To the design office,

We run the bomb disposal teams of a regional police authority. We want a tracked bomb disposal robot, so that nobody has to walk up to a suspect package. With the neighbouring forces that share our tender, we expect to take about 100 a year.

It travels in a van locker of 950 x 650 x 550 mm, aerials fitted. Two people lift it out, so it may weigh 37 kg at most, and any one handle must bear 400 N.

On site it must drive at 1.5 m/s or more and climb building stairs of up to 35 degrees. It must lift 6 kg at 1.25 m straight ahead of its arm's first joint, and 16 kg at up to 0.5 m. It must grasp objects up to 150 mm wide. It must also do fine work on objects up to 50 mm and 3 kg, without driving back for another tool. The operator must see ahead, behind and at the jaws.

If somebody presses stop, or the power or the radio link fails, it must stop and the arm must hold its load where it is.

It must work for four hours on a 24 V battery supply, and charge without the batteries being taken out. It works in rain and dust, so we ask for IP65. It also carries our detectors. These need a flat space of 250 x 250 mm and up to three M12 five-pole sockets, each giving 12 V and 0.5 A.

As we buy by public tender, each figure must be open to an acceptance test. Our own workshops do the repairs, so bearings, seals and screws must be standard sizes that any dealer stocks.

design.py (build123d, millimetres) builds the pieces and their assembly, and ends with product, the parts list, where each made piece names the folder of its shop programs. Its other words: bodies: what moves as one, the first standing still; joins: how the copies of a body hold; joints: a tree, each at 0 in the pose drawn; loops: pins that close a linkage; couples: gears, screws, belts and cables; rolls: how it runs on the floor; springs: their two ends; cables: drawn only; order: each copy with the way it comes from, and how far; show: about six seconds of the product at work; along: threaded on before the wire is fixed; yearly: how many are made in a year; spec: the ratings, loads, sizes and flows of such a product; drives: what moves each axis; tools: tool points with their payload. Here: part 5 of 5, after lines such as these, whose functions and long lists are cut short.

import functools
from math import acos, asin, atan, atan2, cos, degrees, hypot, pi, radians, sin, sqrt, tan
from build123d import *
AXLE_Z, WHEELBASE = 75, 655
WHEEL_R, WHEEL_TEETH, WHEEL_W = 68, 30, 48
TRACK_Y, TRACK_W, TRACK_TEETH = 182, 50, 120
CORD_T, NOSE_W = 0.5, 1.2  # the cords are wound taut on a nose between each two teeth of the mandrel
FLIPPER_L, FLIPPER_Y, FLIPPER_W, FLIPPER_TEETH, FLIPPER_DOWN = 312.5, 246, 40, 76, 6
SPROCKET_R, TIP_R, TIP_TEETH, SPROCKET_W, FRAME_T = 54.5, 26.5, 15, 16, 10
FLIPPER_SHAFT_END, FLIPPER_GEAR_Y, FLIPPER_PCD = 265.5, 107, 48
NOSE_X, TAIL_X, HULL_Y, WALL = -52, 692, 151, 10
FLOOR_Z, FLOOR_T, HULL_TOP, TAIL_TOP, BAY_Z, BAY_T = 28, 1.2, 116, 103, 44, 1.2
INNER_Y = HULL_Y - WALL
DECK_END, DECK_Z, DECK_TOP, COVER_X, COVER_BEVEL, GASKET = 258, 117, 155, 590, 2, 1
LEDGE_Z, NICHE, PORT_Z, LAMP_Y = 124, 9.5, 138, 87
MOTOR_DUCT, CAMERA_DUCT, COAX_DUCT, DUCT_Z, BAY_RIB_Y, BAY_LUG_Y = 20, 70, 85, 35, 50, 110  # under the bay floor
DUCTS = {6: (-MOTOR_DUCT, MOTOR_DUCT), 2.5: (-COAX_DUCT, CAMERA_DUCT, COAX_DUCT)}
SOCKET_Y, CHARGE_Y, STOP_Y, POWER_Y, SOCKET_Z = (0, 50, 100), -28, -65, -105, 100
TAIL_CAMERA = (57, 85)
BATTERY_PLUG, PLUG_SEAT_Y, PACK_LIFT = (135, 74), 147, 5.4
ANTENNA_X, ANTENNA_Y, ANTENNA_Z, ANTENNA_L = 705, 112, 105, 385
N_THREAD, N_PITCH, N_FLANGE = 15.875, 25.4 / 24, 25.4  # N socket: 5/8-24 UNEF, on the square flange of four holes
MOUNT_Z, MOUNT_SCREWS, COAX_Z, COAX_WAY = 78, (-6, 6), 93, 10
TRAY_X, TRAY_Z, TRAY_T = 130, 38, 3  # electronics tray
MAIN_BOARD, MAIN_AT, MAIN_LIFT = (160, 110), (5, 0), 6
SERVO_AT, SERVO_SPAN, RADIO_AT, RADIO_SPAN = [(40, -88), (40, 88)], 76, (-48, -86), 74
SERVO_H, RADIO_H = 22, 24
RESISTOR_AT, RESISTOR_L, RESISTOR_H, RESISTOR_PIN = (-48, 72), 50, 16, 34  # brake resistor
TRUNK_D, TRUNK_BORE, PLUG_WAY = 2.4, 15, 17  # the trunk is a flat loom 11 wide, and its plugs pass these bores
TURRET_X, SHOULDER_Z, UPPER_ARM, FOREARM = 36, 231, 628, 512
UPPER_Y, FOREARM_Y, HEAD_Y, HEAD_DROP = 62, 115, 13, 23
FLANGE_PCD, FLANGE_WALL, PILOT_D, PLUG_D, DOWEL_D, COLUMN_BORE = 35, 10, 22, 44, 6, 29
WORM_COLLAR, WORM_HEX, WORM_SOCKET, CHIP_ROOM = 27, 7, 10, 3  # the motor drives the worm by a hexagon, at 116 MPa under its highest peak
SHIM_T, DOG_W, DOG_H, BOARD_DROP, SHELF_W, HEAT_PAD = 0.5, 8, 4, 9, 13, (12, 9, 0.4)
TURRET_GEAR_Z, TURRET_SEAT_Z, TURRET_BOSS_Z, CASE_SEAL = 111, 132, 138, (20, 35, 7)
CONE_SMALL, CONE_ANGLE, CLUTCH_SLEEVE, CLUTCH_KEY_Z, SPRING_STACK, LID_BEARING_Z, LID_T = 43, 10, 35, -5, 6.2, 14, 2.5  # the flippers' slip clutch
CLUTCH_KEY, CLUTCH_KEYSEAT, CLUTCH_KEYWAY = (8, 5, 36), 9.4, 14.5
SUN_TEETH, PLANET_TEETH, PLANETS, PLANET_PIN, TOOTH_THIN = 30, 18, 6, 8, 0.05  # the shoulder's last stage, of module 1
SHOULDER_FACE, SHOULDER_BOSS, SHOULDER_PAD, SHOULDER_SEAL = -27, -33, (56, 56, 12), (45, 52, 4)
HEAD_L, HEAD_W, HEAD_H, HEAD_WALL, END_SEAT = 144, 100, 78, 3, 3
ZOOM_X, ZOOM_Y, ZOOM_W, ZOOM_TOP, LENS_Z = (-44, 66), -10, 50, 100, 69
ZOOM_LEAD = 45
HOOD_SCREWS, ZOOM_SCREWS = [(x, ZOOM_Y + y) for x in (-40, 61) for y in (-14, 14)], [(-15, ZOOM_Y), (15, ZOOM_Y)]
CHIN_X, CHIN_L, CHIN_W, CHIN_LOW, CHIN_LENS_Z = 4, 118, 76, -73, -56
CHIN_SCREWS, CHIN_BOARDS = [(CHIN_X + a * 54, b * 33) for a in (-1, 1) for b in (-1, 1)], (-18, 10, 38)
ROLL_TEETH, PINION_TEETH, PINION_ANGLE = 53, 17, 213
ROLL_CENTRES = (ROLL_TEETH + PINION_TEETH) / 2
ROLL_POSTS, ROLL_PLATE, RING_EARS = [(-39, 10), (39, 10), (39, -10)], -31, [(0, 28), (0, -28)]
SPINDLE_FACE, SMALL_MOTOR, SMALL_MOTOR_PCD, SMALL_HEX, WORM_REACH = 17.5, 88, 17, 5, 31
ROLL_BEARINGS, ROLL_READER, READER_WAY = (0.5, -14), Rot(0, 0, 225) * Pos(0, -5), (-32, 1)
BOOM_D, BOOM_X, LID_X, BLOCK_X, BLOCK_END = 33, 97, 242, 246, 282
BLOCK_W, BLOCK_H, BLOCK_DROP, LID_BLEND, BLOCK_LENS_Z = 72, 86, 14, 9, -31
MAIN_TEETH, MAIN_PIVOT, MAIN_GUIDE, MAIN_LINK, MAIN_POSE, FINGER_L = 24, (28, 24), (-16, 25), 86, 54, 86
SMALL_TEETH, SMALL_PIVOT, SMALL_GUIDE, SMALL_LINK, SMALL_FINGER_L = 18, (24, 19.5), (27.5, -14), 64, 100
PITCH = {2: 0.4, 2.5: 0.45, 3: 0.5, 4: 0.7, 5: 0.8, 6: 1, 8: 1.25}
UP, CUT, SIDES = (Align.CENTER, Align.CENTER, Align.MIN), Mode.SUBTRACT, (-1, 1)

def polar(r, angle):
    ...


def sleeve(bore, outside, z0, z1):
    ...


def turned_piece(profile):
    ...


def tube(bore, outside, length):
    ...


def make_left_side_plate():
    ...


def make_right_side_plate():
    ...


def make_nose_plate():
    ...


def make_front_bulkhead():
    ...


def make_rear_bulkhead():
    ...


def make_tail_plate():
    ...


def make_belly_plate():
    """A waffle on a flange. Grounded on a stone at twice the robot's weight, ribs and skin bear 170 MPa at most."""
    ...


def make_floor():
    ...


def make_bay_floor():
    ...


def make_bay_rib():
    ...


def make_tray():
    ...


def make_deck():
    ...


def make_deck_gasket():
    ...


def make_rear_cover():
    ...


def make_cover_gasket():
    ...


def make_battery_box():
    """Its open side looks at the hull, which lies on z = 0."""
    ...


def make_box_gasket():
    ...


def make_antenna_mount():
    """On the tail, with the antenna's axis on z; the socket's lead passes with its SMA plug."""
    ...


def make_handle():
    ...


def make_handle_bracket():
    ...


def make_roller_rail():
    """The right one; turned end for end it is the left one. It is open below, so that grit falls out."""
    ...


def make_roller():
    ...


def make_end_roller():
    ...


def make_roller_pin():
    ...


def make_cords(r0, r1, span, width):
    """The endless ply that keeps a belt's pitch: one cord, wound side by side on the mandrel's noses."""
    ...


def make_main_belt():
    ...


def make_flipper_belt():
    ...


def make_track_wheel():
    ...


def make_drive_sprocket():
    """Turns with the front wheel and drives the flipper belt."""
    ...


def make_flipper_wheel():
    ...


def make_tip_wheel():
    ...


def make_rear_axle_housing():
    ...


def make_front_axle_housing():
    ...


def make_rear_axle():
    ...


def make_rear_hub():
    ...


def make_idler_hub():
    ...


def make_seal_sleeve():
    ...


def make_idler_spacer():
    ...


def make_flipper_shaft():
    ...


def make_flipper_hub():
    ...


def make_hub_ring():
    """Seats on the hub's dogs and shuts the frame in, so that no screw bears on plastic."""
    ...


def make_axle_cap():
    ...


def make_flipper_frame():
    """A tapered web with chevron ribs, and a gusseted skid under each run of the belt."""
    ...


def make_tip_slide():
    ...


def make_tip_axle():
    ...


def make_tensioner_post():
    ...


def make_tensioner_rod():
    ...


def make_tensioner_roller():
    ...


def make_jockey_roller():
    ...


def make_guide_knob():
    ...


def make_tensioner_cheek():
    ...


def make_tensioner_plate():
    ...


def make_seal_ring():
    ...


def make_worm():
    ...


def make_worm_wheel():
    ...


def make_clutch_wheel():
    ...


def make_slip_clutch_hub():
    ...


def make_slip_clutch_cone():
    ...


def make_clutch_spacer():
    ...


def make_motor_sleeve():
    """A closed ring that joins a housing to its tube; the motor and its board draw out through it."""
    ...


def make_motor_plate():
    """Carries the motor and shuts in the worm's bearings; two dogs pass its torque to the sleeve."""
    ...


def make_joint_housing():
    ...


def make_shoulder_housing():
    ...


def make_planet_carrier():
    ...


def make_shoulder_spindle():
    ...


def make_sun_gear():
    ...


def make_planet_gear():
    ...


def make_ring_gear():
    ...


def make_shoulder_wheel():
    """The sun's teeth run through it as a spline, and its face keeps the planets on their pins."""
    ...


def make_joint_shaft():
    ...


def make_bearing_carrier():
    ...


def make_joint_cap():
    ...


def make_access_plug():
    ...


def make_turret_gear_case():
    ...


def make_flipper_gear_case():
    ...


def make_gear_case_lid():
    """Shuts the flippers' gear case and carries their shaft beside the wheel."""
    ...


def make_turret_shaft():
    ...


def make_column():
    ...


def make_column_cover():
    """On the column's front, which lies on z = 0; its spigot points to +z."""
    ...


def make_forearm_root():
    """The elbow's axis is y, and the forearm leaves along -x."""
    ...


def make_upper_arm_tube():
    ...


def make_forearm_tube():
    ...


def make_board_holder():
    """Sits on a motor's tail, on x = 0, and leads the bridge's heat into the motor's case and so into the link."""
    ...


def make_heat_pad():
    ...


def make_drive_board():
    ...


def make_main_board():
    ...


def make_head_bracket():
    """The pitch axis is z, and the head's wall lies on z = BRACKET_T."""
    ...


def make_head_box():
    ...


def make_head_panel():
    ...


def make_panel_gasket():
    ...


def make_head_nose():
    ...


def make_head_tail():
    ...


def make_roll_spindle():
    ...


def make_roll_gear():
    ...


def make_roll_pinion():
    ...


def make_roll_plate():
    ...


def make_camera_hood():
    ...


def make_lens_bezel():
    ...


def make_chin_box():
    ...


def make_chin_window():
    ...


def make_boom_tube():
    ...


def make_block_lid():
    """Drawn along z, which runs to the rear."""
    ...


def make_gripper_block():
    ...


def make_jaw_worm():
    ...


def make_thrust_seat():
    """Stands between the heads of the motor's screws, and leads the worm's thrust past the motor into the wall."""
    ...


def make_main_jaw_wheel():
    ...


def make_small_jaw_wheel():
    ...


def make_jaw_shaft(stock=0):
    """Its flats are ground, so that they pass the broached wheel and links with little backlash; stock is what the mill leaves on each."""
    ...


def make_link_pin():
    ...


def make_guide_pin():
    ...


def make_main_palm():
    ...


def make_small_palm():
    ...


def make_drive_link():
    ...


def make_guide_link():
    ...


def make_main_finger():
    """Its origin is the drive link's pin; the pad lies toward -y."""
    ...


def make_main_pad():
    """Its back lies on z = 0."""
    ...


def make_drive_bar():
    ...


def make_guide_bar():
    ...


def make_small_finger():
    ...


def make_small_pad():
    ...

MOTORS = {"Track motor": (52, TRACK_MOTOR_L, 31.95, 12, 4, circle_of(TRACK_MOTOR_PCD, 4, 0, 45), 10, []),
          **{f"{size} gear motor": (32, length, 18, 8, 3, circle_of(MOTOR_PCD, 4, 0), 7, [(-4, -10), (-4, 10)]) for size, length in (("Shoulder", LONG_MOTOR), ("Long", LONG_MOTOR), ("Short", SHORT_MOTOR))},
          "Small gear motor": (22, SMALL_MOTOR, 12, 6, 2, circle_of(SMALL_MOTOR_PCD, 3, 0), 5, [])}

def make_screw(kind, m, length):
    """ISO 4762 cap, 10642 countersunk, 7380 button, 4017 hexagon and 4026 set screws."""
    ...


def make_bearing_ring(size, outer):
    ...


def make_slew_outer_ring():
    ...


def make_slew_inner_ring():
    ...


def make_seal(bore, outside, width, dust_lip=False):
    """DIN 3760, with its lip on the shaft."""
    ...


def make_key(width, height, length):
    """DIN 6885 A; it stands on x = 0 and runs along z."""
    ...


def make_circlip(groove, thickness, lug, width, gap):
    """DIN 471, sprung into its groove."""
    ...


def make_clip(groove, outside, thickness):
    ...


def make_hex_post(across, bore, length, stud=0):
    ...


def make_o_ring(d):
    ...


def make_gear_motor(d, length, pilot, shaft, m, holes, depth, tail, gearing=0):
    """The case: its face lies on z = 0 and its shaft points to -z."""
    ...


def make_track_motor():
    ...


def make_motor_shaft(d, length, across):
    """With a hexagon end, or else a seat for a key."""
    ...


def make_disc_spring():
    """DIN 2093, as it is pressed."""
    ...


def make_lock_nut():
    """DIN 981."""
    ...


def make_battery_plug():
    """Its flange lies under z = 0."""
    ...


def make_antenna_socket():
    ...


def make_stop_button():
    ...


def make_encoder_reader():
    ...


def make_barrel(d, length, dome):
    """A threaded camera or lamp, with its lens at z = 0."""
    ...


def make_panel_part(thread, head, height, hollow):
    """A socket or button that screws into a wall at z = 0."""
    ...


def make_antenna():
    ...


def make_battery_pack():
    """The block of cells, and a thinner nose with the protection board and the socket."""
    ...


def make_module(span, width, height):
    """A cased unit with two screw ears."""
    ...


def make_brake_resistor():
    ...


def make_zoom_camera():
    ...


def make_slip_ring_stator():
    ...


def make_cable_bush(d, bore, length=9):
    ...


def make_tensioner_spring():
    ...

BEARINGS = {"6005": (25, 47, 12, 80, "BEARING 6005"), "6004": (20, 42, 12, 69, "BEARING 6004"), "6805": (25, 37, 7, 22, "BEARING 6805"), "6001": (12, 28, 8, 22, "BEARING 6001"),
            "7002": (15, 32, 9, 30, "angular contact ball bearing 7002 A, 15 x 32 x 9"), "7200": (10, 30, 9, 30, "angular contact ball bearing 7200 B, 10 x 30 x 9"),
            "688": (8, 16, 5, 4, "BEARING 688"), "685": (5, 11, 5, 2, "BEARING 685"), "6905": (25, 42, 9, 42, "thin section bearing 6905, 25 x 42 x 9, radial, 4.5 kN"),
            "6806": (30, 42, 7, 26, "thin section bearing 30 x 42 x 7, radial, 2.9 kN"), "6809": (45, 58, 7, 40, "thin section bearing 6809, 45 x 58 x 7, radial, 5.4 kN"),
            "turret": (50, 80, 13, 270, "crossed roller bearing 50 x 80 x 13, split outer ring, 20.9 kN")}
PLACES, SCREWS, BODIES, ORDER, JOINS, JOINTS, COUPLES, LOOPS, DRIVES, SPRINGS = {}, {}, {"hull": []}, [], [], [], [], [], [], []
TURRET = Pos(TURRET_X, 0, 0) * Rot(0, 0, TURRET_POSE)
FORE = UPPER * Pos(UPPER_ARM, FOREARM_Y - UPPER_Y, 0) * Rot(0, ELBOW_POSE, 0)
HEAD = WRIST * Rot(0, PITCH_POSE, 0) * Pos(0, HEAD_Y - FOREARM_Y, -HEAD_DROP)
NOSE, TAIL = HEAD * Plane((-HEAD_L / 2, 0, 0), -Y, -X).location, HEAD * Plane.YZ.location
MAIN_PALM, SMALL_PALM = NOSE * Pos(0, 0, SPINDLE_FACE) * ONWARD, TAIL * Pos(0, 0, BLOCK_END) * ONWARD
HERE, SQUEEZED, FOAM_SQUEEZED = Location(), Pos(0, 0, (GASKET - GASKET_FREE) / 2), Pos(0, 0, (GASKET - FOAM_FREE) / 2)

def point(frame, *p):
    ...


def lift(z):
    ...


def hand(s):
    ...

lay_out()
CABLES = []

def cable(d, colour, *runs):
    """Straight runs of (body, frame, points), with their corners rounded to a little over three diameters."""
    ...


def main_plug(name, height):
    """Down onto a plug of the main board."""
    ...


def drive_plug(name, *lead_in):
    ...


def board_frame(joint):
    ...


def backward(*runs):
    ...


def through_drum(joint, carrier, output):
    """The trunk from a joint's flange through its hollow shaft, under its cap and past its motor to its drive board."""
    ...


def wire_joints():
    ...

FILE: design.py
def wire_hull():
    deck, hull = TRAY_Z + TRAY_T, lambda d, colour, points, *more: cable(d, colour, ("hull", HERE, points), *more)
    radio = lambda u, v, height: [(TRAY_X + RADIO_AT[0] + u, RADIO_AT[1] + v, z) for z in (height, deck + RADIO_H)]
    duct = lambda y, rise, height: [(COVER_X + 30, y, DUCT_Z), (rise, y, DUCT_Z), (rise, y, height)]
    for s in SIDES:
        servo = lambda u, v, height: [(TRAY_X + SERVO_AT[0][0] + u, s * (SERVO_AT[1][1] + v), z) for z in (height, deck + SERVO_H)]
        hull(6, "red", [(BATTERY_PLUG[0], s * y, BATTERY_PLUG[1]) for y in (PLUG_SEAT_Y - 7, 110)] + main_plug(f"{hand(s)} battery", BATTERY_PLUG[1]))
        hull(6, "red", servo(-10, -10, 83)[::-1] + main_plug(f"{hand(s)} track", 83))
        hull(2, "grey", servo(10, -20, 71)[::-1] + main_plug(f"{hand(s)} CAN", 71))
        hull(6, "black", [(WHEELBASE - 22, s * MOTOR_DUCT, AXLE_Z - 23)] + duct(s * MOTOR_DUCT, 228, 84) + servo(25, -10, 84))
        coax = [(ANTENNA_X, s * ANTENNA_Y, ANTENNA_Z - 4), (ANTENNA_X - 2, s * ANTENNA_Y, COAX_Z), (TAIL_X - 15, s * ANTENNA_Y, COAX_Z), (WHEELBASE + 10, s * ANTENNA_Y, TAIL_TOP), (COVER_X + 30, s * ANTENNA_Y, TAIL_TOP)]
        hull(2.5, "black", coax + duct(s * COAX_DUCT, 238, 77) + [(238, -105 + 3 * s, 77)] * (s > 0) + radio(20, -15 + 4 * s, 77))
        hull(1.5, "black", [(NOSE_X + NICHE + 9.5, s * LAMP_Y, PORT_Z), (-22, s * LAMP_Y, PORT_Z), (-22, s * 76, 126), (-28, s * 60, 100), (-28, s * 60, 54), (30, s * 40, 54)] + main_plug(f"{hand(s)} lamp", 62))
    hull(2.5, "blue", [(TAIL_X - 10.5, TAIL_CAMERA[0], TAIL_CAMERA[1] + 7), (WHEELBASE + 12, TAIL_CAMERA[0], TAIL_TOP + 0.5), (COVER_X + 30, TAIL_CAMERA[0], TAIL_TOP)] + duct(CAMERA_DUCT, 234, 72) + [(234, -110, 72)] + radio(10, -22, 74))
    hull(2.5, "blue", [(NOSE_X + NICHE + 11, 0, PORT_Z), (-28, -2, PORT_Z - 3), (-30, -14, 115), (-30, -30, 56), (40, -86, 56), (40, -86, 76)] + radio(-20, 0, 76))
    hull(2.5, "blue", [(DECK_END - NICHE - 11, 0, PORT_Z), (225, 0, PORT_Z), (225, 0, 90), (120, -80, 90)] + radio(0, 0, 82))
    hull(3, "black", radio(10, 18, 76)[::-1] + main_plug("radio", 76))
    for s in SIDES:
        pin = [(TRAY_X + RESISTOR_AT[0] + s * RESISTOR_PIN, RESISTOR_AT[1], z) for z in (deck + RESISTOR_H / 2 + 1.5, 78 - 2 * s)]
        hull(2.5, "white", pin + [(x + 2.5 * s, y, z) for x, y, z in main_plug("brake resistor", 78 - 2 * s)])
    for name, y in (("stop", STOP_Y), *((f"socket {k}", y) for k, y in enumerate(SOCKET_Y, 1))):
        hull(2.5, "black", [(DECK_END - 12, y, SOCKET_Z), (237, y, SOCKET_Z), (232, y, 86)] + main_plug(name, 68))
    hull(2.5, "black", [(DECK_END - 12, POWER_Y, SOCKET_Z), (225, POWER_Y, SOCKET_Z), (110, 21, 80)] + main_plug("power", 76))
    hull(3.5, "red", [(DECK_END - 12, CHARGE_Y, SOCKET_Z), (228, CHARGE_Y, SOCKET_Z), (190, -8, 80), (90, -8, 80)] + main_plug("charge", 76))
    for joint, lead in (("turret", [(TURRET_X, 31, 87.5), (TURRET_X, 40, 86), (100, 30, 86)]), ("flippers", [(10, 1.5 - INNER_Y, AXLE_Z + 26), (30, 3 - INNER_Y, AXLE_Z + 26), (140, -70, 87), (140, 60, 87)])):
        hull(TRUNK_D, "orange", main_plug(joint, 78)[::-1], ("hull", board_frame(joint), drive_plug("near bus", (0, 0, 30))))
        hull(1.3, "grey", lead, ("hull", board_frame(joint), drive_plug("encoder", (0, 0, 26))))


def wire_arm():
    far_plug = lambda joint, body: (body, board_frame(joint), drive_plug("far bus", (40, 7, 20), (3, 0, 22)))
    cable(TRUNK_D, "orange", ("hull", HERE, main_plug("arm", 66)[::-1] + [(TURRET_X, 0, 66)]), ("turret", TURRET, [(0, 0, DECK_TOP), (3, -3, SHOULDER_Z)]), *through_drum("shoulder", "upper arm", "turret"))
    cable(TRUNK_D, "orange", *backward(far_plug("shoulder", "upper arm")), far_plug("elbow", "upper arm"))
    cable(TRUNK_D, "orange", *backward(*through_drum("elbow", "upper arm", "forearm")), ("forearm", FORE, [(-4, 6, 0), (-60, 6, 0)]), far_plug("head pitch", "forearm"))
    roll, jaws, small = (HEAD * Pos(x, 0, CHIN_LOW + 7) * Rot(0, 0, 90) for x in CHIN_BOARDS)
    down = lambda board, name, height=16: ("head", board, drive_plug(name, (0, 0, height)))
    head = lambda *points: ("head", HEAD, list(points))
    cable(TRUNK_D, "orange", *backward(*through_drum("head pitch", "forearm", "head")), head((0, 40, HEAD_DROP), (-6, -19, HEAD_DROP)), down(roll, "near bus", 30))
    for a, b in ((roll, jaws), (jaws, small)):
        cable(TRUNK_D, "orange", *backward(down(a, "far bus", 18)), down(b, "near bus", 18))
    cable(2, "blue", head((36, ZOOM_Y, 55), (ZOOM_LEAD, ZOOM_Y, 55), (ZOOM_LEAD, ZOOM_Y, 20), (50, 0, -46)), down(small, "far bus"))
    cable(2, "blue", head((CHIN_X - CHIN_L / 2 + 10.5, 0, CHIN_LENS_Z), (-36, 0, CHIN_LENS_Z), (-25, 24, -43), (40, 24, -43), (46, -14, -43), (ZOOM_LEAD, ZOOM_Y - 2.5, 20), (ZOOM_LEAD, ZOOM_Y - 2.5, 62), (36, ZOOM_Y - 2.5, 62)))
    # the gripper block's camera: its lead passes between the small jaws' motor and the boom
    cable(2, "blue", head((BLOCK_END - 10.5, 0, BLOCK_LENS_Z), (BLOCK_END - 24, 0, BLOCK_LENS_Z), (BLOCK_END - 24, -8.8, -8.8), (62, -8.8, -8.8), (ZOOM_LEAD, ZOOM_Y + 2.5, 24), (ZOOM_LEAD, ZOOM_Y + 2.5, 62), (36, ZOOM_Y + 2.5, 62)))
    y, z = polar(ROLL_CENTRES, 180 - PINION_ANGLE)
    tail, ring, motor = SMALL_MOTOR - HEAD_L / 2 - ROLL_PLATE, 20 - HEAD_L / 2 - ROLL_PLATE, SMALL_MOTOR + WORM_REACH - MAIN_PIVOT[0] - SPINDLE_FACE - HEAD_L / 2
    cable(1.3, "grey", ("head", NOSE * lift(ROLL_PLATE + 4.5) * ROLL_READER, [(10, -26, 0), (15, -26, 0)]), ("head", NOSE, [(*READER_WAY, ROLL_PLATE + z) for z in (4.5, -8)]), head((18, 28, 1), (18, -2, -12), (-24, -4, -36)), down(roll, "encoder"))
    for d, colour, plug, k in ((2, "black", "motor", 1), (1.3, "grey", "halls", -1)):
        cable(d, colour, head((tail, y, z + 3 * k), (tail + 10, y, z + 3 * k), (tail + 10, -8, z + 3 * k), (-22, -8, -33)), down(roll, plug))
        cable(d, colour, head((ring, 2 * k, -19), (ring + 24, 2 * k, -19)), down(jaws, plug))
        cable(d, colour, ("hand", HEAD, [(ring, 13 * k, 0), (motor + 8, 13 * k, 0), (motor + 8, 0, 6 * k), (motor, 0, 6 * k)]))
        cable(d, colour, head((BLOCK_END + SMALL_PIVOT[0] - WORM_REACH - SMALL_MOTOR, 3 * k, 0), (60, 3 * k, 0), (32, -14, 0)), down(small, plug, 30))


wire_hull()
wire_joints()
wire_arm()

# ---- Parts list

BLACK, GREY, ORANGE, BRIGHT, NYLON, RUBBER = "#333335 paint", "#3d3d3f paint", "#f47b16 paint", "aluminium", "#353537 plastic", "black rubber"
ALLOY, STRONG, SHEET, STEEL, STAINLESS, BRONZE = "aluminium 6061-T6", "aluminium 7075-T6", "aluminium 5052-H32", "alloy steel 42CrMo4", "stainless steel 303", "phosphor bronze"
BRIGHT_SCREWS = ("Screw cap M4x12", "Screw cap M3x4", "Screw cap M2x6", "Screw button M4x16", "Screw hexagon M4x25", "Screw button M5x16", "Screw countersunk M3x10", "Screw cap M4x10")
PLANNED_THREADS = {"Flipper shaft": [(False, 16, 2, (0, 0, s * FLIPPER_SHAFT_END), (0, 0, s * (FLIPPER_SHAFT_END - 20))) for s in SIDES], "Axle cap": [(True, 16, 2, (0, 0, 250), (0, 0, 262))],
                   "Slip clutch hub": [(True, CLUTCH_SLEEVE, 1.5, (0, 0, -25), (0, 0, -15))]}


def made(material, finish, *names):
    return {name: {"folder": name.lower().replace(" ", "_"), "material": material, "finish": finish} for name in names}


def thread(male, d, pitch, start, end):
    return {"male": male, "d": d, "pitch": pitch, "from": list(start), "to": list(end)}


def bought(what, material, finish, grams, *threads, **more):
    return {"bought": what, "material": material, "finish": finish, "grams": grams, **({"threads": list(threads)} if threads else {}), **more}


SHAFT_GRAMS = {6: 5, 8: 9, 12: 28}


def gear_motor(name, what, grams):
    _, length, _, shaft, m, holes, depth, tail = MOTORS[name]
    threads = [thread(False, m, PITCH[m], p, (*p[:2], depth)) for p in holes] + [thread(False, 2, PITCH[2], (*p, length), (*p, length - 4)) for p in tail]
    return {name: bought(what, "steel", "blackened steel", grams, *threads), name + " shaft": bought(what, "steel", "steel", SHAFT_GRAMS[shaft])}


PIECES = {
    **made(ALLOY, BLACK, "Left side plate", "Right side plate", "Nose plate", "Front bulkhead", "Rear bulkhead", "Tail plate", "Floor", "Belly plate", "Antenna mount", "Handle", "Handle bracket", "Rear axle housing",
           "Front axle housing", "Axle cap", "Tip slide", "Joint housing", "Shoulder housing", "Joint cap", "Access plug", "Column", "Column cover", "Forearm root", "Upper arm tube", "Forearm tube", "Head bracket", "Head box",
           "Head panel", "Head nose", "Head tail", "Camera hood", "Lens bezel", "Chin box", "Boom tube", "Block lid", "Gripper block", "Tensioner cheek", "Tensioner plate"),
    **made(ALLOY, GREY, "Battery box", "Roller rail"),
    **made(ALLOY, ORANGE, "Rear cover"),
    **made("aluminium A356", ORANGE, "Deck"),
    **made(ALLOY, BRIGHT, "Turret gear case", "Flipper gear case", "Bearing carrier", "Idler hub", "Idler spacer", "Roll plate", "Bay rib", "Gear case lid", "Clutch spacer", "Board holder", "Hub ring"),
    **made(SHEET, BLACK, "Bay floor"),
    **made(SHEET, BRIGHT, "Tray"),
    **made(STRONG, BRIGHT, "Flipper shaft", "Turret shaft", "Joint shaft", "Motor plate", "Roller pin", "Rear hub", "Flipper hub", "Tip axle", "Motor sleeve", "Roll spindle", "Roll gear", "Main palm", "Small palm", "Drive link", "Guide link", "Main finger", "Drive bar", "Guide bar", "Small finger", "Thrust seat"),
    **made(STRONG, GREY, "Tensioner post", "Tensioner rod"),
    **made(STEEL, "steel", "Roll pinion", "Slip clutch hub", "Slip clutch cone", "Planet carrier", "Shoulder spindle", "Ring gear"),
    **made("case-hardening steel 16MnCr5", "steel", "Worm", "Sun gear", "Planet gear"),
    **made(STAINLESS, "stainless steel", "Link pin", "Guide pin"),
    **made("stainless steel 420", "stainless steel", "Jaw shaft", "Jaw worm", "Seal ring", "Seal sleeve", "Rear axle"),
    **made(BRONZE, "bronze", "Worm wheel", "Shoulder wheel", "Clutch wheel", "Main jaw wheel", "Small jaw wheel"),
    **made("acetal (POM)", "#3d3d3f plastic", "Roller", "End roller", "Tensioner roller", "Jockey roller", "Guide knob"),
    **made("PA6", NYLON, "Track wheel", "Drive sprocket"),
    **made("PA12", NYLON, "Flipper wheel", "Tip wheel", "Flipper frame"),
    **made("rubber NR", RUBBER, "Main belt", "Flipper belt", "Main pad", "Small pad"),
    **made("rubber EPDM", RUBBER, "Deck gasket", "Box gasket"),
    **made("foam", RUBBER, "Cover gasket", "Panel gasket"),
    **made("acrylic", "#38383a plastic", "Chin window"),  # smoked, and the camera sees through it
    **made("FR4", "green plastic", "Main board", "Drive board"),
    **gear_motor("Track motor", "brushless outer-rotor motor 63 mm, 24 V 400 W, on a planetary gear 52 mm, 19 to 1, 13 N m, with encoder and spring brake", 1400),
    **gear_motor("Shoulder gear motor", "brushless planetary gear motor 32 mm, 24 V 120 W, 56 to 1, 4.2 N m at 203 rpm, 5.7 peak, with hexagon shaft, Hall sensors and brake", 540),
    **gear_motor("Long gear motor", "brushless planetary gear motor 32 mm, 24 V 120 W, 89 to 1, 6.7 N m at 128 rpm, 9 peak, with hexagon shaft, Hall sensors and brake", 540),
    **gear_motor("Short gear motor", "brushless planetary gear motor 32 mm, 24 V 70 W, 79 to 1, 4 N m at 125 rpm, 6 peak, with hexagon shaft, Hall sensors and brake", 370),
    **gear_motor("Small gear motor", "brushless planetary gear motor 22 mm, 24 V 25 W, 316 to 1, 3.4 N m at 40 rpm, 4.2 peak, with sealed hexagon shaft, Hall sensors and a brake that holds 3.4 N m at this shaft", 175),
    **{f"Bearing {size} {ring} ring": {"bought": what} if what.startswith("BEARING") else bought(what, "bearing steel", "steel", round(grams * share))
       for size, (*_, grams, what) in BEARINGS.items() for ring, share in (("inner", 0.4), ("outer", 0.6))},
    # Dark screws are 10.9 in black zinc-nickel, bright ones A2; all, and the axle caps, go in with thread lock, which also seals their holes
    **{name: {"bought": f"{kind} M{m}x{length}", "finish": "stainless steel" if name in BRIGHT_SCREWS else "blackened steel"} for name, (kind, m, length) in SCREWS.items()},
    **{f"Seal {a}x{b}x{c}": bought(f"rotary shaft seal {a} x {b} x {c}, type A, nbr", "rubber", RUBBER, g) for a, b, c, g in ((*CASE_SEAL, 8), (28, 40, 7, 10), (35, 42, 4, 4), (*SHOULDER_SEAL, 5), (60, 72, 8, 18))},
    **{f"Seal {a}x{b}x{c}": bought(f"rotary shaft seal {a} x {b} x {c}, type AS with dust lip, nbr", "rubber", RUBBER, g) for a, b, c, g in ((25, 40, 7, 11), (30, 47, 7, 14))},
    **{f"Key {w}x{h}x{n}": bought(f"parallel key DIN 6885 A {w} x {h} x {n}", "steel C45", "steel", round(w * h * n * 0.007, 1)) for w, h, n in ((6, 6, 16), (4, 4, 14), (4, 4, 8))},
    "Key 8x5x36": bought("low parallel key DIN 6885-3 A 8 x 5 x 36", "steel C45", "steel", 10.8),
    **{f"Circlip {d}": bought(f"shaft circlip DIN 471 {d} x {t}, groove {groove} x {t + 0.1:g}", "spring steel", "blackened steel", g, flexible=True)
       for d, t, groove, g in ((20, 1.2, 19, 1.3), (30, 1.5, 28.6, 3.3))},
    **{f"E-clip {d}": {"bought": f"DIN6799 {d}", "flexible": True} for d in (4, 6)},
    "Nut M4": {"bought": "ISO4032 M4", "finish": "stainless steel"},
    "Cap O-ring": {"bought": "ORING 82x1"},
    "Socket O-ring": {"bought": "ORING 40x1"},
    "Sleeve O-ring": {"bought": "ORING 25x1"},
    "Disc spring": bought("disc spring DIN 2093 C 71 x 36 x 2, free height 4.6, pressed to 3.1: 4.7 kN", "spring steel", "blackened steel", 46),
    "Slip clutch nut": bought("lock nut DIN 981 KM7, M35 x 1.5", "steel", "steel", 53, thread(False, CLUTCH_SLEEVE, 1.5, (0, 0, 0), (0, 0, 8))),
    **{f"Encoder ring {d}": bought(f"magnetic encoder ring {outside}, bore {d}, absolute", "steel", "steel", g) for d, outside, g in ((20, 40, 18), (25, 40, 14), (42, 50, 11))},
    **{f"Dowel {DOWEL_D}x{n}": {"bought": f"ISO2338 {DOWEL_D}x{n}", "finish": "blackened steel"} for n in (10, 14)},
    "Worm shim": bought("shim ring 26 x 32 x 0.5, in steps of 0.05", "steel", "steel", 1),
    "Turret shim": bought("shim ring 70 x 80 x 0.5, in steps of 0.025", "steel", "steel", 5),
    "Worm support ring": bought("hardened support ring DIN 988 S 10 x 16 x 1.2", "spring steel", "steel", 1),
    **{f"Thrust bearing {ring} ring": bought("thrust ball bearing F8-16M, 8 x 16 x 5, stainless, 4 kN", "stainless steel", "steel", g) for ring, g in (("shaft", 2.5), ("housing", 1.5))},
    **{f"Back thrust bearing {ring} ring": bought("thrust ball bearing F10-18M, 10 x 18 x 5.5, stainless, 4 kN", "stainless steel", "steel", g) for ring, g in (("shaft", 3.5), ("housing", 2))},
    "Heat pad": bought("self-adhesive thermal pad 12 x 9 x 0.5, 6 W/mK", "silicone", "grey rubber", 0.2),  # drawn as fitted, squeezed by a fifth
    "Encoder reader": bought("magnetic encoder reader, absolute 18 bit, 3.3 V", "FR4", "green plastic", 3),
    "Wheel washer": bought("end washer 6.4 x 28 x 2", "steel", "blackened steel", 9),
    "Tip washer": bought("large washer 6.4 x 17 x 1.6", "steel", "blackened steel", 3),
    "Tip spacer": bought("spacer sleeve 12.1 x 16 x 10", "aluminium", BLACK, 2),
    "Cable bush": bought(f"rubber sleeve grommet for a hole of {PLUG_WAY}, 9 long", "rubber", RUBBER, 0.5),
    **{f"Cable seal {d}": bought(f"slit sealing grommet for a hole of 10 and a cable of {d}, 12 long, IP67", "rubber", RUBBER, 0.8) for d in DUCTS},  # drawn as fitted, squeezed by 15%
    **{f"{kind} belt cords": bought(f"rubberised aramid cord {CORD_T}, wound into an endless ply {width - 2} wide", "aramid cord", RUBBER, g) for kind, width, g in (("Main", TRACK_W, 50), ("Flipper", FLIPPER_W, 20))},
    "Worm bush": bought("wrapped composite bush 5 x 7 x 5", "steel", "bronze", 0.7),
    "Planet bush": bought("wrapped composite bush 8 x 10 x 12", "steel", "bronze", 2.5),
    "Sun bush": bought("wrapped composite bush 20 x 22 x 10", "steel", "bronze", 4.7),
    "Sun washer": bought("shim ring DIN 988 20 x 28 x 1", "steel", "steel", 2.4),
    "Board post": bought("hexagon standoff M3 x 6, male", "brass", "brass", 1, thread(False, 3, 0.5, (0, 0, MAIN_LIFT), (0, 0, 1)), thread(True, 3, 0.5, (0, 0, 0), (0, 0, -5))),
    "Roll post": bought("hexagon standoff M3 x 28, male", "steel", "steel", 5, thread(False, 3, 0.5, (0, 0, 28), (0, 0, 18)), thread(True, 3, 0.5, (0, 0, 0), (0, 0, -5))),
    "Battery pack": bought("lithium-ion pack 7S3P of 3.5 Ah cells, 212 x 50 x 68, 25.2 V 265 Wh, 30 A, with protection board, thermistor and built-in XT60 socket", "lithium cells", "blue plastic", 1100),
    "Battery plug": bought("panel plug XT60E-M, 2 poles, 30 A, 60 A peak, potted", "PA6", "yellow plastic", 7),
    "Track servo drive": bought("brushless servo drive 24 V 20 A, 40 A peak, CAN, with brake output", "aluminium", "aluminium", 110),
    "Radio": bought("mesh radio with video encoder and network switch, 12 V 10 W", "aluminium", "aluminium", 150),
    "Brake resistor": bought("aluminium-housed wirewound resistor 1.5 ohm 50 W, 1 kW for a second", "aluminium", "brass", 32),
    "Antenna": bought("glass fibre antenna 380 mm with N plug", "glass fibre", BLACK, 85, thread(False, N_THREAD, N_PITCH, (0, 0, 6), (0, 0, 17))),
    "Antenna socket": bought("sealed N socket with four-hole flange, on an RG316 lead with SMA plug", "brass", "nickel", 28, thread(True, N_THREAD, N_PITCH, (0, 0, 17), (0, 0, 5.5))),
    "Camera": bought("HD camera 9 to 30 V 1 W, sealed M20 x 1 barrel", "aluminium", "#101014 plastic", 12, thread(True, 20, 1, (0, 0, 0), (0, 0, -12))),
    "Lamp": bought("LED lamp 12 V 1 W, sealed M12 x 1 barrel", "aluminium", "#1c1010 plastic", 5, thread(True, 12, 1, (0, 0, 0), (0, 0, -10))),
    "Zoom camera": bought("HD network zoom block camera 10x, with inputs for two more cameras, 24 V 3 W", "aluminium", "black plastic", 130, *(thread(False, 3, 0.5, (x, y, HEAD_H / 2), (x, y, HEAD_H / 2 + 7)) for x, y in ZOOM_SCREWS)),
    "Lens glass": bought("tinted glass window 40 x 2", "glass", "#46464a plastic", 6),  # clear from inside
    "Accessory socket": bought("sealed circular socket M12 x 1, 5 poles, 4 A", "brass", "nickel", 12, thread(True, 12, 1, (0, 0, 0), (0, 0, -10))),
    "Charge socket": bought("sealed power socket M12 x 1, T-coded, 12 A", "brass", "nickel", 12, thread(True, 12, 1, (0, 0, 0), (0, 0, -10))),
    "Stop button": bought("emergency stop button 16 mm, 30 mm head, twist release, 2 NC, 24 V 3 A, IP67", "stainless steel", "red plastic", 24, thread(True, 16, 1, (0, 0, 0), (0, 0, -10))),
    "Power switch": bought("latching push switch 16 mm, 36 V 5 A, IP67", "stainless steel", "blackened steel", 14, thread(True, 16, 1, (0, 0, 0), (0, 0, -10))),
    "Slip ring stator": bought("through-bore slip ring, bore 21, 12 ways 24 V 3 A", "aluminium", "black plastic", 35),
    "Slip ring rotor": bought("through-bore slip ring, bore 21, 12 ways 24 V 3 A", "aluminium", "brass", 15),
    "Tensioner spring": bought("torsion spring 2.5 x 18, 3.6 coils, wound up 40 degrees, 1.25 N m", "stainless spring steel", "stainless steel", 13, flexible=True),
}
for name, threads in PLANNED_THREADS.items():
    PIECES[name]["threads"] = [thread(*t) for t in threads]


def copies(name, piece):
    return [place * piece for place in PLACES[name]]


if __name__ == "__main__":
    assembly = Compound(children=[
        *copies("Left side plate", make_left_side_plate()),  # Left side plate
        *copies("Right side plate", make_right_side_plate()),  # Right side plate
        *copies("Nose plate", make_nose_plate()),  # Nose plate
        *copies("Front bulkhead", make_front_bulkhead()),  # Front bulkhead
        *copies("Rear bulkhead", make_rear_bulkhead()),  # Rear bulkhead
        *copies("Tail plate", make_tail_plate()),  # Tail plate
        *copies("Antenna mount", make_antenna_mount()),  # Antenna mount
        *copies("Handle", make_handle()),  # Handle
        *copies("Handle bracket", make_handle_bracket()),  # Handle bracket
        *copies("Rear axle housing", make_rear_axle_housing()),  # Rear axle housing
        *copies("Front axle housing", make_front_axle_housing()),  # Front axle housing
        *copies("Axle cap", make_axle_cap()),  # Axle cap
        *copies("Tip slide", make_tip_slide()),  # Tip slide
        *copies("Joint housing", make_joint_housing()),  # Joint housing
        *copies("Shoulder housing", make_shoulder_housing()),  # Shoulder housing
        *copies("Joint cap", make_joint_cap()),  # Joint cap
        *copies("Access plug", make_access_plug()),  # Access plug
        *copies("Column", make_column()),  # Column
        *copies("Column cover", make_column_cover()),  # Column cover
        *copies("Forearm root", make_forearm_root()),  # Forearm root
        *copies("Upper arm tube", make_upper_arm_tube()),  # Upper arm tube
        *copies("Forearm tube", make_forearm_tube()),  # Forearm tube
        *copies("Head bracket", make_head_bracket()),  # Head bracket
        *copies("Head box", make_head_box()),  # Head box
        *copies("Head panel", make_head_panel()),  # Head panel
        *copies("Head nose", make_head_nose()),  # Head nose
        *copies("Head tail", make_head_tail()),  # Head tail
        *copies("Camera hood", make_camera_hood()),  # Camera hood

        *copies("Lens bezel", make_lens_bezel()),  # Lens bezel
        *copies("Chin box", make_chin_box()),  # Chin box
        *copies("Boom tube", make_boom_tube()),  # Boom tube
        *copies("Block lid", make_block_lid()),  # Block lid
        *copies("Gripper block", make_gripper_block()),  # Gripper block
        *copies("Tensioner cheek", make_tensioner_cheek()),  # Tensioner cheek
        *copies("Tensioner plate", make_tensioner_plate()),  # Tensioner plate
        *copies("Battery box", make_battery_box()),  # Battery box
        *copies("Roller rail", make_roller_rail()),  # Roller rail
        *copies("Rear cover", make_rear_cover()),  # Rear cover
        *copies("Deck", make_deck()),  # Deck
        *copies("Turret gear case", make_turret_gear_case()),  # Turret gear case
        *copies("Flipper gear case", make_flipper_gear_case()),  # Flipper gear case
        *copies("Gear case lid", make_gear_case_lid()),  # Gear case lid
        *copies("Clutch spacer", make_clutch_spacer()),  # Clutch spacer
        *copies("Bearing carrier", make_bearing_carrier()),  # Bearing carrier
        *copies("Idler hub", make_idler_hub()),  # Idler hub
        *copies("Idler spacer", make_idler_spacer()),  # Idler spacer
        *copies("Roll plate", make_roll_plate()),  # Roll plate
        *copies("Bay rib", make_bay_rib()),  # Bay rib
        *copies("Floor", make_floor()),  # Floor
        *copies("Belly plate", make_belly_plate()),  # Belly plate
        *copies("Bay floor", make_bay_floor()),  # Bay floor
        *copies("Tray", make_tray()),  # Tray
        *copies("Flipper shaft", make_flipper_shaft()),  # Flipper shaft
        *copies("Turret shaft", make_turret_shaft()),  # Turret shaft
        *copies("Joint shaft", make_joint_shaft()),  # Joint shaft
        *copies("Motor plate", make_motor_plate()),  # Motor plate
        *copies("Roller pin", make_roller_pin()),  # Roller pin
        *copies("Rear hub", make_rear_hub()),  # Rear hub
        *copies("Flipper hub", make_flipper_hub()),  # Flipper hub
        *copies("Hub ring", make_hub_ring()),  # Hub ring
        *copies("Tip axle", make_tip_axle()),  # Tip axle
        *copies("Motor sleeve", make_motor_sleeve()),  # Motor sleeve
        *copies("Roll spindle", make_roll_spindle()),  # Roll spindle
        *copies("Roll gear", make_roll_gear()),  # Roll gear
        *copies("Main palm", make_main_palm()),  # Main palm
        *copies("Small palm", make_small_palm()),  # Small palm
        *copies("Drive link", make_drive_link()),  # Drive link
        *copies("Guide link", make_guide_link()),  # Guide link
        *copies("Main finger", make_main_finger()),  # Main finger
        *copies("Drive bar", make_drive_bar()),  # Drive bar
        *copies("Guide bar", make_guide_bar()),  # Guide bar
        *copies("Small finger", make_small_finger()),  # Small finger
        *copies("Tensioner post", make_tensioner_post()),  # Tensioner post
        *copies("Tensioner rod", make_tensioner_rod()),  # Tensioner rod
        *copies("Worm", make_worm()),  # Worm
        *copies("Rear axle", make_rear_axle()),  # Rear axle
        *copies("Roll pinion", make_roll_pinion()),  # Roll pinion
        *copies("Planet carrier", make_planet_carrier()),  # Planet carrier
        *copies("Shoulder spindle", make_shoulder_spindle()),  # Shoulder spindle
        *copies("Sun gear", make_sun_gear()),  # Sun gear
        *copies("Planet gear", make_planet_gear()),  # Planet gear
        *copies("Ring gear", make_ring_gear()),  # Ring gear
        *copies("Seal sleeve", make_seal_sleeve()),  # Seal sleeve
        *copies("Seal ring", make_seal_ring()),  # Seal ring
        *copies("Jaw worm", make_jaw_worm()),  # Jaw worm
        *copies("Thrust seat", make_thrust_seat()),  # Thrust seat
        *copies("Link pin", make_link_pin()),  # Link pin
        *copies("Guide pin", make_guide_pin()),  # Guide pin
        *copies("Jaw shaft", make_jaw_shaft()),  # Jaw shaft
        *copies("Worm wheel", make_worm_wheel()),  # Worm wheel
        *copies("Shoulder wheel", make_shoulder_wheel()),  # Shoulder wheel
        *copies("Clutch wheel", make_clutch_wheel()),  # Clutch wheel
        *copies("Main jaw wheel", make_main_jaw_wheel()),  # Main jaw wheel
        *copies("Small jaw wheel", make_small_jaw_wheel()),  # Small jaw wheel
        *copies("Roller", make_roller()),  # Roller
        *copies("End roller", make_end_roller()),  # End roller
        *copies("Tensioner roller", make_tensioner_roller()),  # Tensioner roller
        *copies("Jockey roller", make_jockey_roller()),  # Jockey roller
        *copies("Guide knob", make_guide_knob()),  # Guide knob
        *copies("Track wheel", make_track_wheel()),  # Track wheel
        *copies("Drive sprocket", make_drive_sprocket()),  # Drive sprocket
        *copies("Flipper wheel", make_flipper_wheel()),  # Flipper wheel
        *copies("Tip wheel", make_tip_wheel()),  # Tip wheel
        *copies("Flipper frame", make_flipper_frame()),  # Flipper frame
        *copies("Board holder", make_board_holder()),  # Board holder
        *copies("Main belt", make_main_belt()),  # Main belt
        *copies("Flipper belt", make_flipper_belt()),  # Flipper belt
        *copies("Main pad", make_main_pad()),  # Main pad
        *copies("Small pad", make_small_pad()),  # Small pad
        *copies("Deck gasket", make_deck_gasket()),  # Deck gasket
        *copies("Cover gasket", make_cover_gasket()),  # Cover gasket
        *copies("Box gasket", make_box_gasket()),  # Box gasket
        *copies("Panel gasket", make_panel_gasket()),  # Panel gasket
        *copies("Chin window", make_chin_window()),  # Chin window
        *copies("Main board", make_main_board()),  # Main board
        *copies("Drive board", make_drive_board()),  # Drive board
        *copies("Track motor", make_track_motor()),  # Track motor
        *copies("Track motor shaft", make_motor_shaft(12, 22, 0)),  # Track motor shaft
        *copies("Shoulder gear motor", make_gear_motor(*MOTORS["Shoulder gear motor"])),  # Shoulder gear motor
        *copies("Shoulder gear motor shaft", make_motor_shaft(8, 14.5, WORM_HEX)),  # Shoulder gear motor shaft
        *copies("Long gear motor", make_gear_motor(*MOTORS["Long gear motor"])),  # Long gear motor
        *copies("Long gear motor shaft", make_motor_shaft(8, 14.5, WORM_HEX)),  # Long gear motor shaft
        *copies("Short gear motor", make_gear_motor(*MOTORS["Short gear motor"])),  # Short gear motor
        *copies("Short gear motor shaft", make_motor_shaft(8, 14.5, WORM_HEX)),  # Short gear motor shaft
        *copies("Small gear motor", make_gear_motor(*MOTORS["Small gear motor"])),  # Small gear motor
        *copies("Small gear motor shaft", make_motor_shaft(6, 14, SMALL_HEX)),  # Small gear motor shaft
        *copies("Bearing 6005 inner ring", make_bearing_ring("6005", False)),  # Bearing 6005 inner ring
        *copies("Bearing 6005 outer ring", make_bearing_ring("6005", True)),  # Bearing 6005 outer ring
        *copies("Bearing 6004 inner ring", make_bearing_ring("6004", False)),  # Bearing 6004 inner ring
        *copies("Bearing 6004 outer ring", make_bearing_ring("6004", True)),  # Bearing 6004 outer ring
        *copies("Bearing 6805 inner ring", make_bearing_ring("6805", False)),  # Bearing 6805 inner ring
        *copies("Bearing 6805 outer ring", make_bearing_ring("6805", True)),  # Bearing 6805 outer ring
        *copies("Bearing 6001 inner ring", make_bearing_ring("6001", False)),  # Bearing 6001 inner ring
        *copies("Bearing 6001 outer ring", make_bearing_ring("6001", True)),  # Bearing 6001 outer ring
        *copies("Bearing 7002 inner ring", make_bearing_ring("7002", False)),  # Bearing 7002 inner ring
        *copies("Bearing 7002 outer ring", make_bearing_ring("7002", True)),  # Bearing 7002 outer ring
        *copies("Bearing 7200 inner ring", make_bearing_ring("7200", False)),  # Bearing 7200 inner ring
        *copies("Bearing 7200 outer ring", make_bearing_ring("7200", True)),  # Bearing 7200 outer ring
        *copies("Bearing 688 inner ring", make_bearing_ring("688", False)),  # Bearing 688 inner ring
        *copies("Bearing 688 outer ring", make_bearing_ring("688", True)),  # Bearing 688 outer ring
        *copies("Bearing 685 inner ring", make_bearing_ring("685", False)),  # Bearing 685 inner ring
        *copies("Bearing 685 outer ring", make_bearing_ring("685", True)),  # Bearing 685 outer ring
        *copies("Bearing 6905 inner ring", make_bearing_ring("6905", False)),  # Bearing 6905 inner ring
        *copies("Bearing 6905 outer ring", make_bearing_ring("6905", True)),  # Bearing 6905 outer ring
        *copies("Thrust bearing shaft ring", tube(8, 15.8, 3.5)),  # Thrust bearing shaft ring
        *copies("Thrust bearing housing ring", tube(8.2, 16, 1.5)),  # Thrust bearing housing ring
        *copies("Back thrust bearing shaft ring", tube(10, 17.8, 4)),  # Back thrust bearing shaft ring
        *copies("Back thrust bearing housing ring", tube(10.2, 18, 1.5)),  # Back thrust bearing housing ring
        *copies("Bearing 6806 inner ring", make_bearing_ring("6806", False)),  # Bearing 6806 inner ring
        *copies("Bearing 6806 outer ring", make_bearing_ring("6806", True)),  # Bearing 6806 outer ring
        *copies("Bearing 6809 inner ring", make_bearing_ring("6809", False)),  # Bearing 6809 inner ring
        *copies("Bearing 6809 outer ring", make_bearing_ring("6809", True)),  # Bearing 6809 outer ring
        *copies("Bearing turret inner ring", make_slew_inner_ring()),  # Bearing turret inner ring
        *copies("Bearing turret outer ring", make_slew_outer_ring()),  # Bearing turret outer ring
        *copies("Screw countersunk M4x20", make_screw("ISO10642", 4, 20)),  # Screw countersunk M4x20
        *copies("Screw cap M4x12", make_screw("ISO4762", 4, 12)),  # Screw cap M4x12
        *copies("Screw countersunk M5x20", make_screw("ISO10642", 5, 20)),  # Screw countersunk M5x20
        *copies("Screw cap M3x8", make_screw("ISO4762", 3, 8)),  # Screw cap M3x8
        *copies("Screw cap M2x6", make_screw("ISO4762", 2, 6)),  # Screw cap M2x6
        *copies("Screw cap M2.5x6", make_screw("ISO4762", 2.5, 6)),  # Screw cap M2.5x6
        *copies("Screw cap M2.5x8", make_screw("ISO4762", 2.5, 8)),  # Screw cap M2.5x8
        *copies("Screw countersunk M3x5", make_screw("ISO10642", 3, 5)),  # Screw countersunk M3x5
        *copies("Screw button M3x8", make_screw("ISO7380", 3, 8)),  # Screw button M3x8
        *copies("Screw countersunk M4x10", make_screw("ISO10642", 4, 10)),  # Screw countersunk M4x10
        *copies("Screw button M4x8", make_screw("ISO7380", 4, 8)),  # Screw button M4x8
        *copies("Screw button M3x6", make_screw("ISO7380", 3, 6)),  # Screw button M3x6
        *copies("Screw cap M4x16", make_screw("ISO4762", 4, 16)),  # Screw cap M4x16
        *copies("Screw button M5x16", make_screw("ISO7380", 5, 16)),  # Screw button M5x16
        *copies("Screw cap M5x16", make_screw("ISO4762", 5, 16)),  # Screw cap M5x16
        *copies("Screw cap M6x20", make_screw("ISO4762", 6, 20)),  # Screw cap M6x20
        *copies("Screw countersunk M3x12", make_screw("ISO10642", 3, 12)),  # Screw countersunk M3x12
        *copies("Screw button M6x12", make_screw("ISO7380", 6, 12)),  # Screw button M6x12
        *copies("Screw button M3x10", make_screw("ISO7380", 3, 10)),  # Screw button M3x10
        *copies("Screw button M4x10", make_screw("ISO7380", 4, 10)),  # Screw button M4x10
        *copies("Screw cap M4x10", make_screw("ISO4762", 4, 10)),  # Screw cap M4x10
        *copies("Screw hexagon M4x25", make_screw("ISO4017", 4, 25)),  # Screw hexagon M4x25
        *copies("Screw button M4x16", make_screw("ISO7380", 4, 16)),  # Screw button M4x16
        *copies("Screw countersunk M3x10", make_screw("ISO10642", 3, 10)),  # Screw countersunk M3x10
        *copies("Screw set M2x3", make_screw("ISO4026", 2, 3)),  # Screw set M2x3
        *copies("Screw cap M5x12", make_screw("ISO4762", 5, 12)),  # Screw cap M5x12
        *copies("Screw cap M3x4", make_screw("ISO4762", 3, 4)),  # Screw cap M3x4
        *copies("Screw cap M3x14", make_screw("ISO4762", 3, 14)),  # Screw cap M3x14
        *copies("Screw cap M2.5x5", make_screw("ISO4762", 2.5, 5)),  # Screw cap M2.5x5
        *copies("Screw countersunk M3x40", make_screw("ISO10642", 3, 40)),  # Screw countersunk M3x40
        *copies("Screw countersunk M3x8", make_screw("ISO10642", 3, 8)),  # Screw countersunk M3x8
        *copies("Seal 20x35x7", make_seal(*CASE_SEAL)),  # Seal 20x35x7
        *copies("Seal 25x40x7", make_seal(25, 40, 7, dust_lip=True)),  # Seal 25x40x7
        *copies("Seal 28x40x7", make_seal(28, 40, 7)),  # Seal 28x40x7
        *copies("Seal 30x47x7", make_seal(30, 47, 7, dust_lip=True)),  # Seal 30x47x7
        *copies("Seal 35x42x4", make_seal(35, 42, 4)),  # Seal 35x42x4
        *copies("Seal 45x52x4", make_seal(*SHOULDER_SEAL)),  # Seal 45x52x4
        *copies("Seal 60x72x8", make_seal(60, 72, 8)),  # Seal 60x72x8
        *copies("Key 8x5x36", make_key(*CLUTCH_KEY)),  # Key 8x5x36
        *copies("Key 6x6x16", make_key(6, 6, 16)),  # Key 6x6x16
        *copies("Key 4x4x14", make_key(4, 4, 14)),  # Key 4x4x14
        *copies("Key 4x4x8", make_key(4, 4, 8)),  # Key 4x4x8
        *copies("Circlip 20", make_circlip(19, 1.2, 4, 2.6, 3.6)),  # Circlip 20
        *copies("Circlip 30", make_circlip(28.6, 1.5, 5, 3.5, 4.2)),  # Circlip 30
        *copies("E-clip 4", make_clip(4, 9, 0.7)),  # E-clip 4
        *copies("E-clip 6", make_clip(6, 12, 0.7)),  # E-clip 6
        *copies("Nut M4", make_hex_post(7, 4, 3.2)),  # Nut M4
        *copies("Cap O-ring", make_o_ring(83.2)),  # Cap O-ring
        *copies("Socket O-ring", make_o_ring(40.8)),  # Socket O-ring
        *copies("Sleeve O-ring", make_o_ring(25.8)),  # Sleeve O-ring
        *copies("Slip clutch hub", make_slip_clutch_hub()),  # Slip clutch hub
        *copies("Slip clutch cone", make_slip_clutch_cone()),  # Slip clutch cone
        *copies("Disc spring", make_disc_spring()),  # Disc spring
        *copies("Slip clutch nut", make_lock_nut()),  # Slip clutch nut
        *copies("Encoder ring 20", tube(20.05, 40, 2.5)),  # Encoder ring 20
        *copies("Encoder ring 25", tube(25.05, 40, 2.5)),  # Encoder ring 25
        *copies("Encoder ring 42", tube(42, 50, 2.5)),  # Encoder ring 42
        *copies("Dowel 6x10", turned_piece(sleeve(0, DOWEL_D, 0, 10))),  # Dowel 6x10
        *copies("Dowel 6x14", turned_piece(sleeve(0, DOWEL_D, 0, 14))),  # Dowel 6x14
        *copies("Worm shim", tube(26, 32, SHIM_T)),  # Worm shim
        *copies("Turret shim", tube(70, 79.9, SHIM_T)),  # Turret shim
        *copies("Worm support ring", tube(10.04, 16, 1.2)),  # Worm support ring
        *copies("Heat pad", make_heat_pad()),  # Heat pad
        *copies("Encoder reader", make_encoder_reader()),  # Encoder reader
        *copies("Wheel washer", tube(6.4, 28, 2)),  # Wheel washer
        *copies("Tip washer", tube(6.4, 17, 1.6)),  # Tip washer
        *copies("Tip spacer", tube(12.1, 16, 10)),  # Tip spacer
        *copies("Cable bush", make_cable_bush(PLUG_WAY, TRUNK_BORE + 0.2)),  # Cable bush
        *copies("Cable seal 6", make_cable_bush(10, 6, 12)),  # Cable seal 6
        *copies("Cable seal 2.5", make_cable_bush(10, 2.5, 12)),  # Cable seal 2.5
        *copies("Main belt cords", make_cords(WHEEL_R, WHEEL_R, WHEELBASE, TRACK_W)),  # Main belt cords
        *copies("Flipper belt cords", make_cords(SPROCKET_R, TIP_R, FLIPPER_L, FLIPPER_W)),  # Flipper belt cords
        *copies("Worm bush", tube(5, 7, 5)),  # Worm bush
        *copies("Planet bush", tube(PLANET_PIN + 0.04, PLANET_PIN + 2, 12)),  # Planet bush
        *copies("Sun bush", tube(20.05, 22, 10)),  # Sun bush
        *copies("Sun washer", tube(20.1, 28, 1)),  # Sun washer
        *copies("Board post", make_hex_post(5.5, 3, MAIN_LIFT, 5)),  # Board post
        *copies("Roll post", make_hex_post(5.5, 3, 28, 5)),  # Roll post
        *copies("Battery pack", make_battery_pack()),  # Battery pack
        *copies("Battery plug", make_battery_plug()),  # Battery plug
        *copies("Track servo drive", make_module(SERVO_SPAN, 54, SERVO_H)),  # Track servo drive
        *copies("Radio", make_module(RADIO_SPAN, 56, RADIO_H)),  # Radio
        *copies("Brake resistor", make_brake_resistor()),  # Brake resistor
        *copies("Antenna", make_antenna()),  # Antenna
        *copies("Antenna socket", make_antenna_socket()),  # Antenna socket
        *copies("Camera", make_barrel(20, 12, 3)),  # Camera
        *copies("Lamp", make_barrel(12, 10, 1)),  # Lamp
        *copies("Zoom camera", make_zoom_camera()),  # Zoom camera
        *copies("Lens glass", turned_piece(sleeve(0, 40, 0, 2))),  # Lens glass
        *copies("Accessory socket", make_panel_part(12, 17, 11, 6)),  # Accessory socket
        *copies("Charge socket", make_panel_part(12, 17, 11, 6)),  # Charge socket
        *copies("Stop button", make_stop_button()),  # Stop button
        *copies("Power switch", make_panel_part(16, 19, 4, 0.5)),  # Power switch
        *copies("Slip ring stator", make_slip_ring_stator()),  # Slip ring stator
        *copies("Slip ring rotor", tube(21.05, 29.8, 20)),  # Slip ring rotor
        *copies("Tensioner spring", make_tensioner_spring()),  # Tensioner spring
    ])

product = {
    "name": "Tracked bomb disposal robot",
    "yearly": 100,
    "pieces": PIECES,
    "bodies": BODIES,
    "joins": JOINS,
    "joints": JOINTS,
    "loops": LOOPS,
    "couples": COUPLES,
    "springs": SPRINGS,
    "drives": DRIVES,
    # The wheels roll on the belts, which lie on the floor; both tracks drive, and steer by their difference
    "rolls": {"along": [-1, 0, 0], "wheels": [[f"{hand(s)} {wheel}", f"Track wheel-{s + 2 + k}"] for s in SIDES for k, wheel in enumerate(("track", "idler"))], "driven_by": "left track"},
    "tools": [{"on": "Main palm-1", "at": point(MAIN_PALM, 150, 0, 0), "payload_kg": 6}, {"on": "Small palm-1", "at": point(SMALL_PALM, 160, 0, 0), "payload_kg": 3}],
    # Packs: two of 25.2 V and 30 A, each by its panel plug and a red 6 mm lead to a 40 A fuse and a 70 A relay of its own on the main board.
    # The controller closes the fuller pack's relay first, and the other's once they are within 0.3 V. The charge socket (29.8 V, 5 A) feeds both through a fuse and a diode each.
    # Drive rail: 25.2 V, 60 A, behind the two relays. It is precharged, and measured before each start, which shows a welded contact; the controller shares out 30 A a pack.
    # Stop button: one contact breaks both coils and the precharge, the other takes the enable from the servo drives and tells the controller; all brakes fall in.
    # The robot works at a distance, so on the operator's stop, or half a second without the radio link, the controller takes the enable away and opens the relays too.
    # Braking energy: from 32 V on, a chopper fed by the rail itself puts the brake resistor (white leads, 680 W) across it, and a suppressor takes the spikes; the bridges bear 40 V.
    # Behind a diode from either pack, a 5 A fuse and the power switch lie three supplies that a stop leaves on:
    # 12 V, 2 A (1.5 used): relay coils, radio (which feeds the three hull cameras by the blue leads, and both antennas), lamps.
    # Accessories, 12 V, 2 A, from a converter of their own behind a 2 A fuse; each socket has a switch that limits it to 1 A, and is dead until the operator turns it on.
    # Standby, 25.2 V behind a 1 A fuse (0.3 used), on the trunk's own pair: the drive boards' controllers and sensors, and the head's three cameras, whose blue lead takes this pair alone.
    # 3.3 V, 0.1 A, from a step-down converter on each board: controller with its crystal, CAN, Hall sensors, encoder reader, tilt sensor.
    # CAN, 250 kbit/s: the main board ends one end, and the jumper of the last chin board the other.
    # Track motors, their brakes and encoders: a servo drive each (18 A from the rail, limited to 20), red supply of 2.5 mm2 behind a 25 A fuse, grey CAN and enable lead, black 6 mm motor cable under the bay floor.
    # Flipper, turret, shoulder, elbow and head pitch motors and brakes: a drive board on each motor's tail (6 A for a stroke, 8 A peak, none at rest), black lead; Hall sensors and joint encoders, grey leads.
    # Flippers and turret have a 10 A fuse each, and the arm one of 20 A.
    # Roll, main jaw and small jaw motors and brakes, and the wrist's encoder: three drive boards in the chin (1 A each); the main jaws' leads pass the slip ring.
    # The orange trunk (three cores and contacts a pole, limited to 18 A; CAN) runs from board to board through the hollow shafts. Its Ethernet pair has plugs of its own,
    # and runs from the radio to the zoom camera, which feeds the cameras of chin and gripper block. There is no fan.
    "cables": CABLES,
    "order": ORDER,
    "show": [
        {"move": {"flippers": 45, "shoulder": 55, "elbow": 60, "left track": 270, "right track": 270}, "seconds": 1.4},
        {"move": {"shoulder": 90, "flippers": -1.5}, "seconds": 0.7},
        {"move": {"shoulder": 128, "elbow": 64, "head pitch": 30, "turret": 12}, "seconds": 0.9},
        {"move": {"main jaws": -45}, "seconds": 0.6},
        {"move": {"shoulder": 85, "elbow": 80, "head pitch": -10, "turret": -45, "wrist": 180}, "seconds": 1.4},
        {"move": {"small jaws": 26, "main jaws": 0}, "seconds": 0.6},
        {"move": {"shoulder": 0, "elbow": 0, "head pitch": 0, "turret": 0, "wrist": 0, "small jaws": 0, "flippers": 0, "left track": 0, "right track": 0}, "seconds": 1.5},
    ],
    "spec": {"grams": 37000, "volts": 24, "ip": 65, "run_hours": 4,
             "loads": [{"on": "Main palm-1", "newtons": 160}, {"on": "Small palm-1", "newtons": 30}, {"on": "Handle-1", "newtons": 400, "way": [0, 0, 1]}]},
}
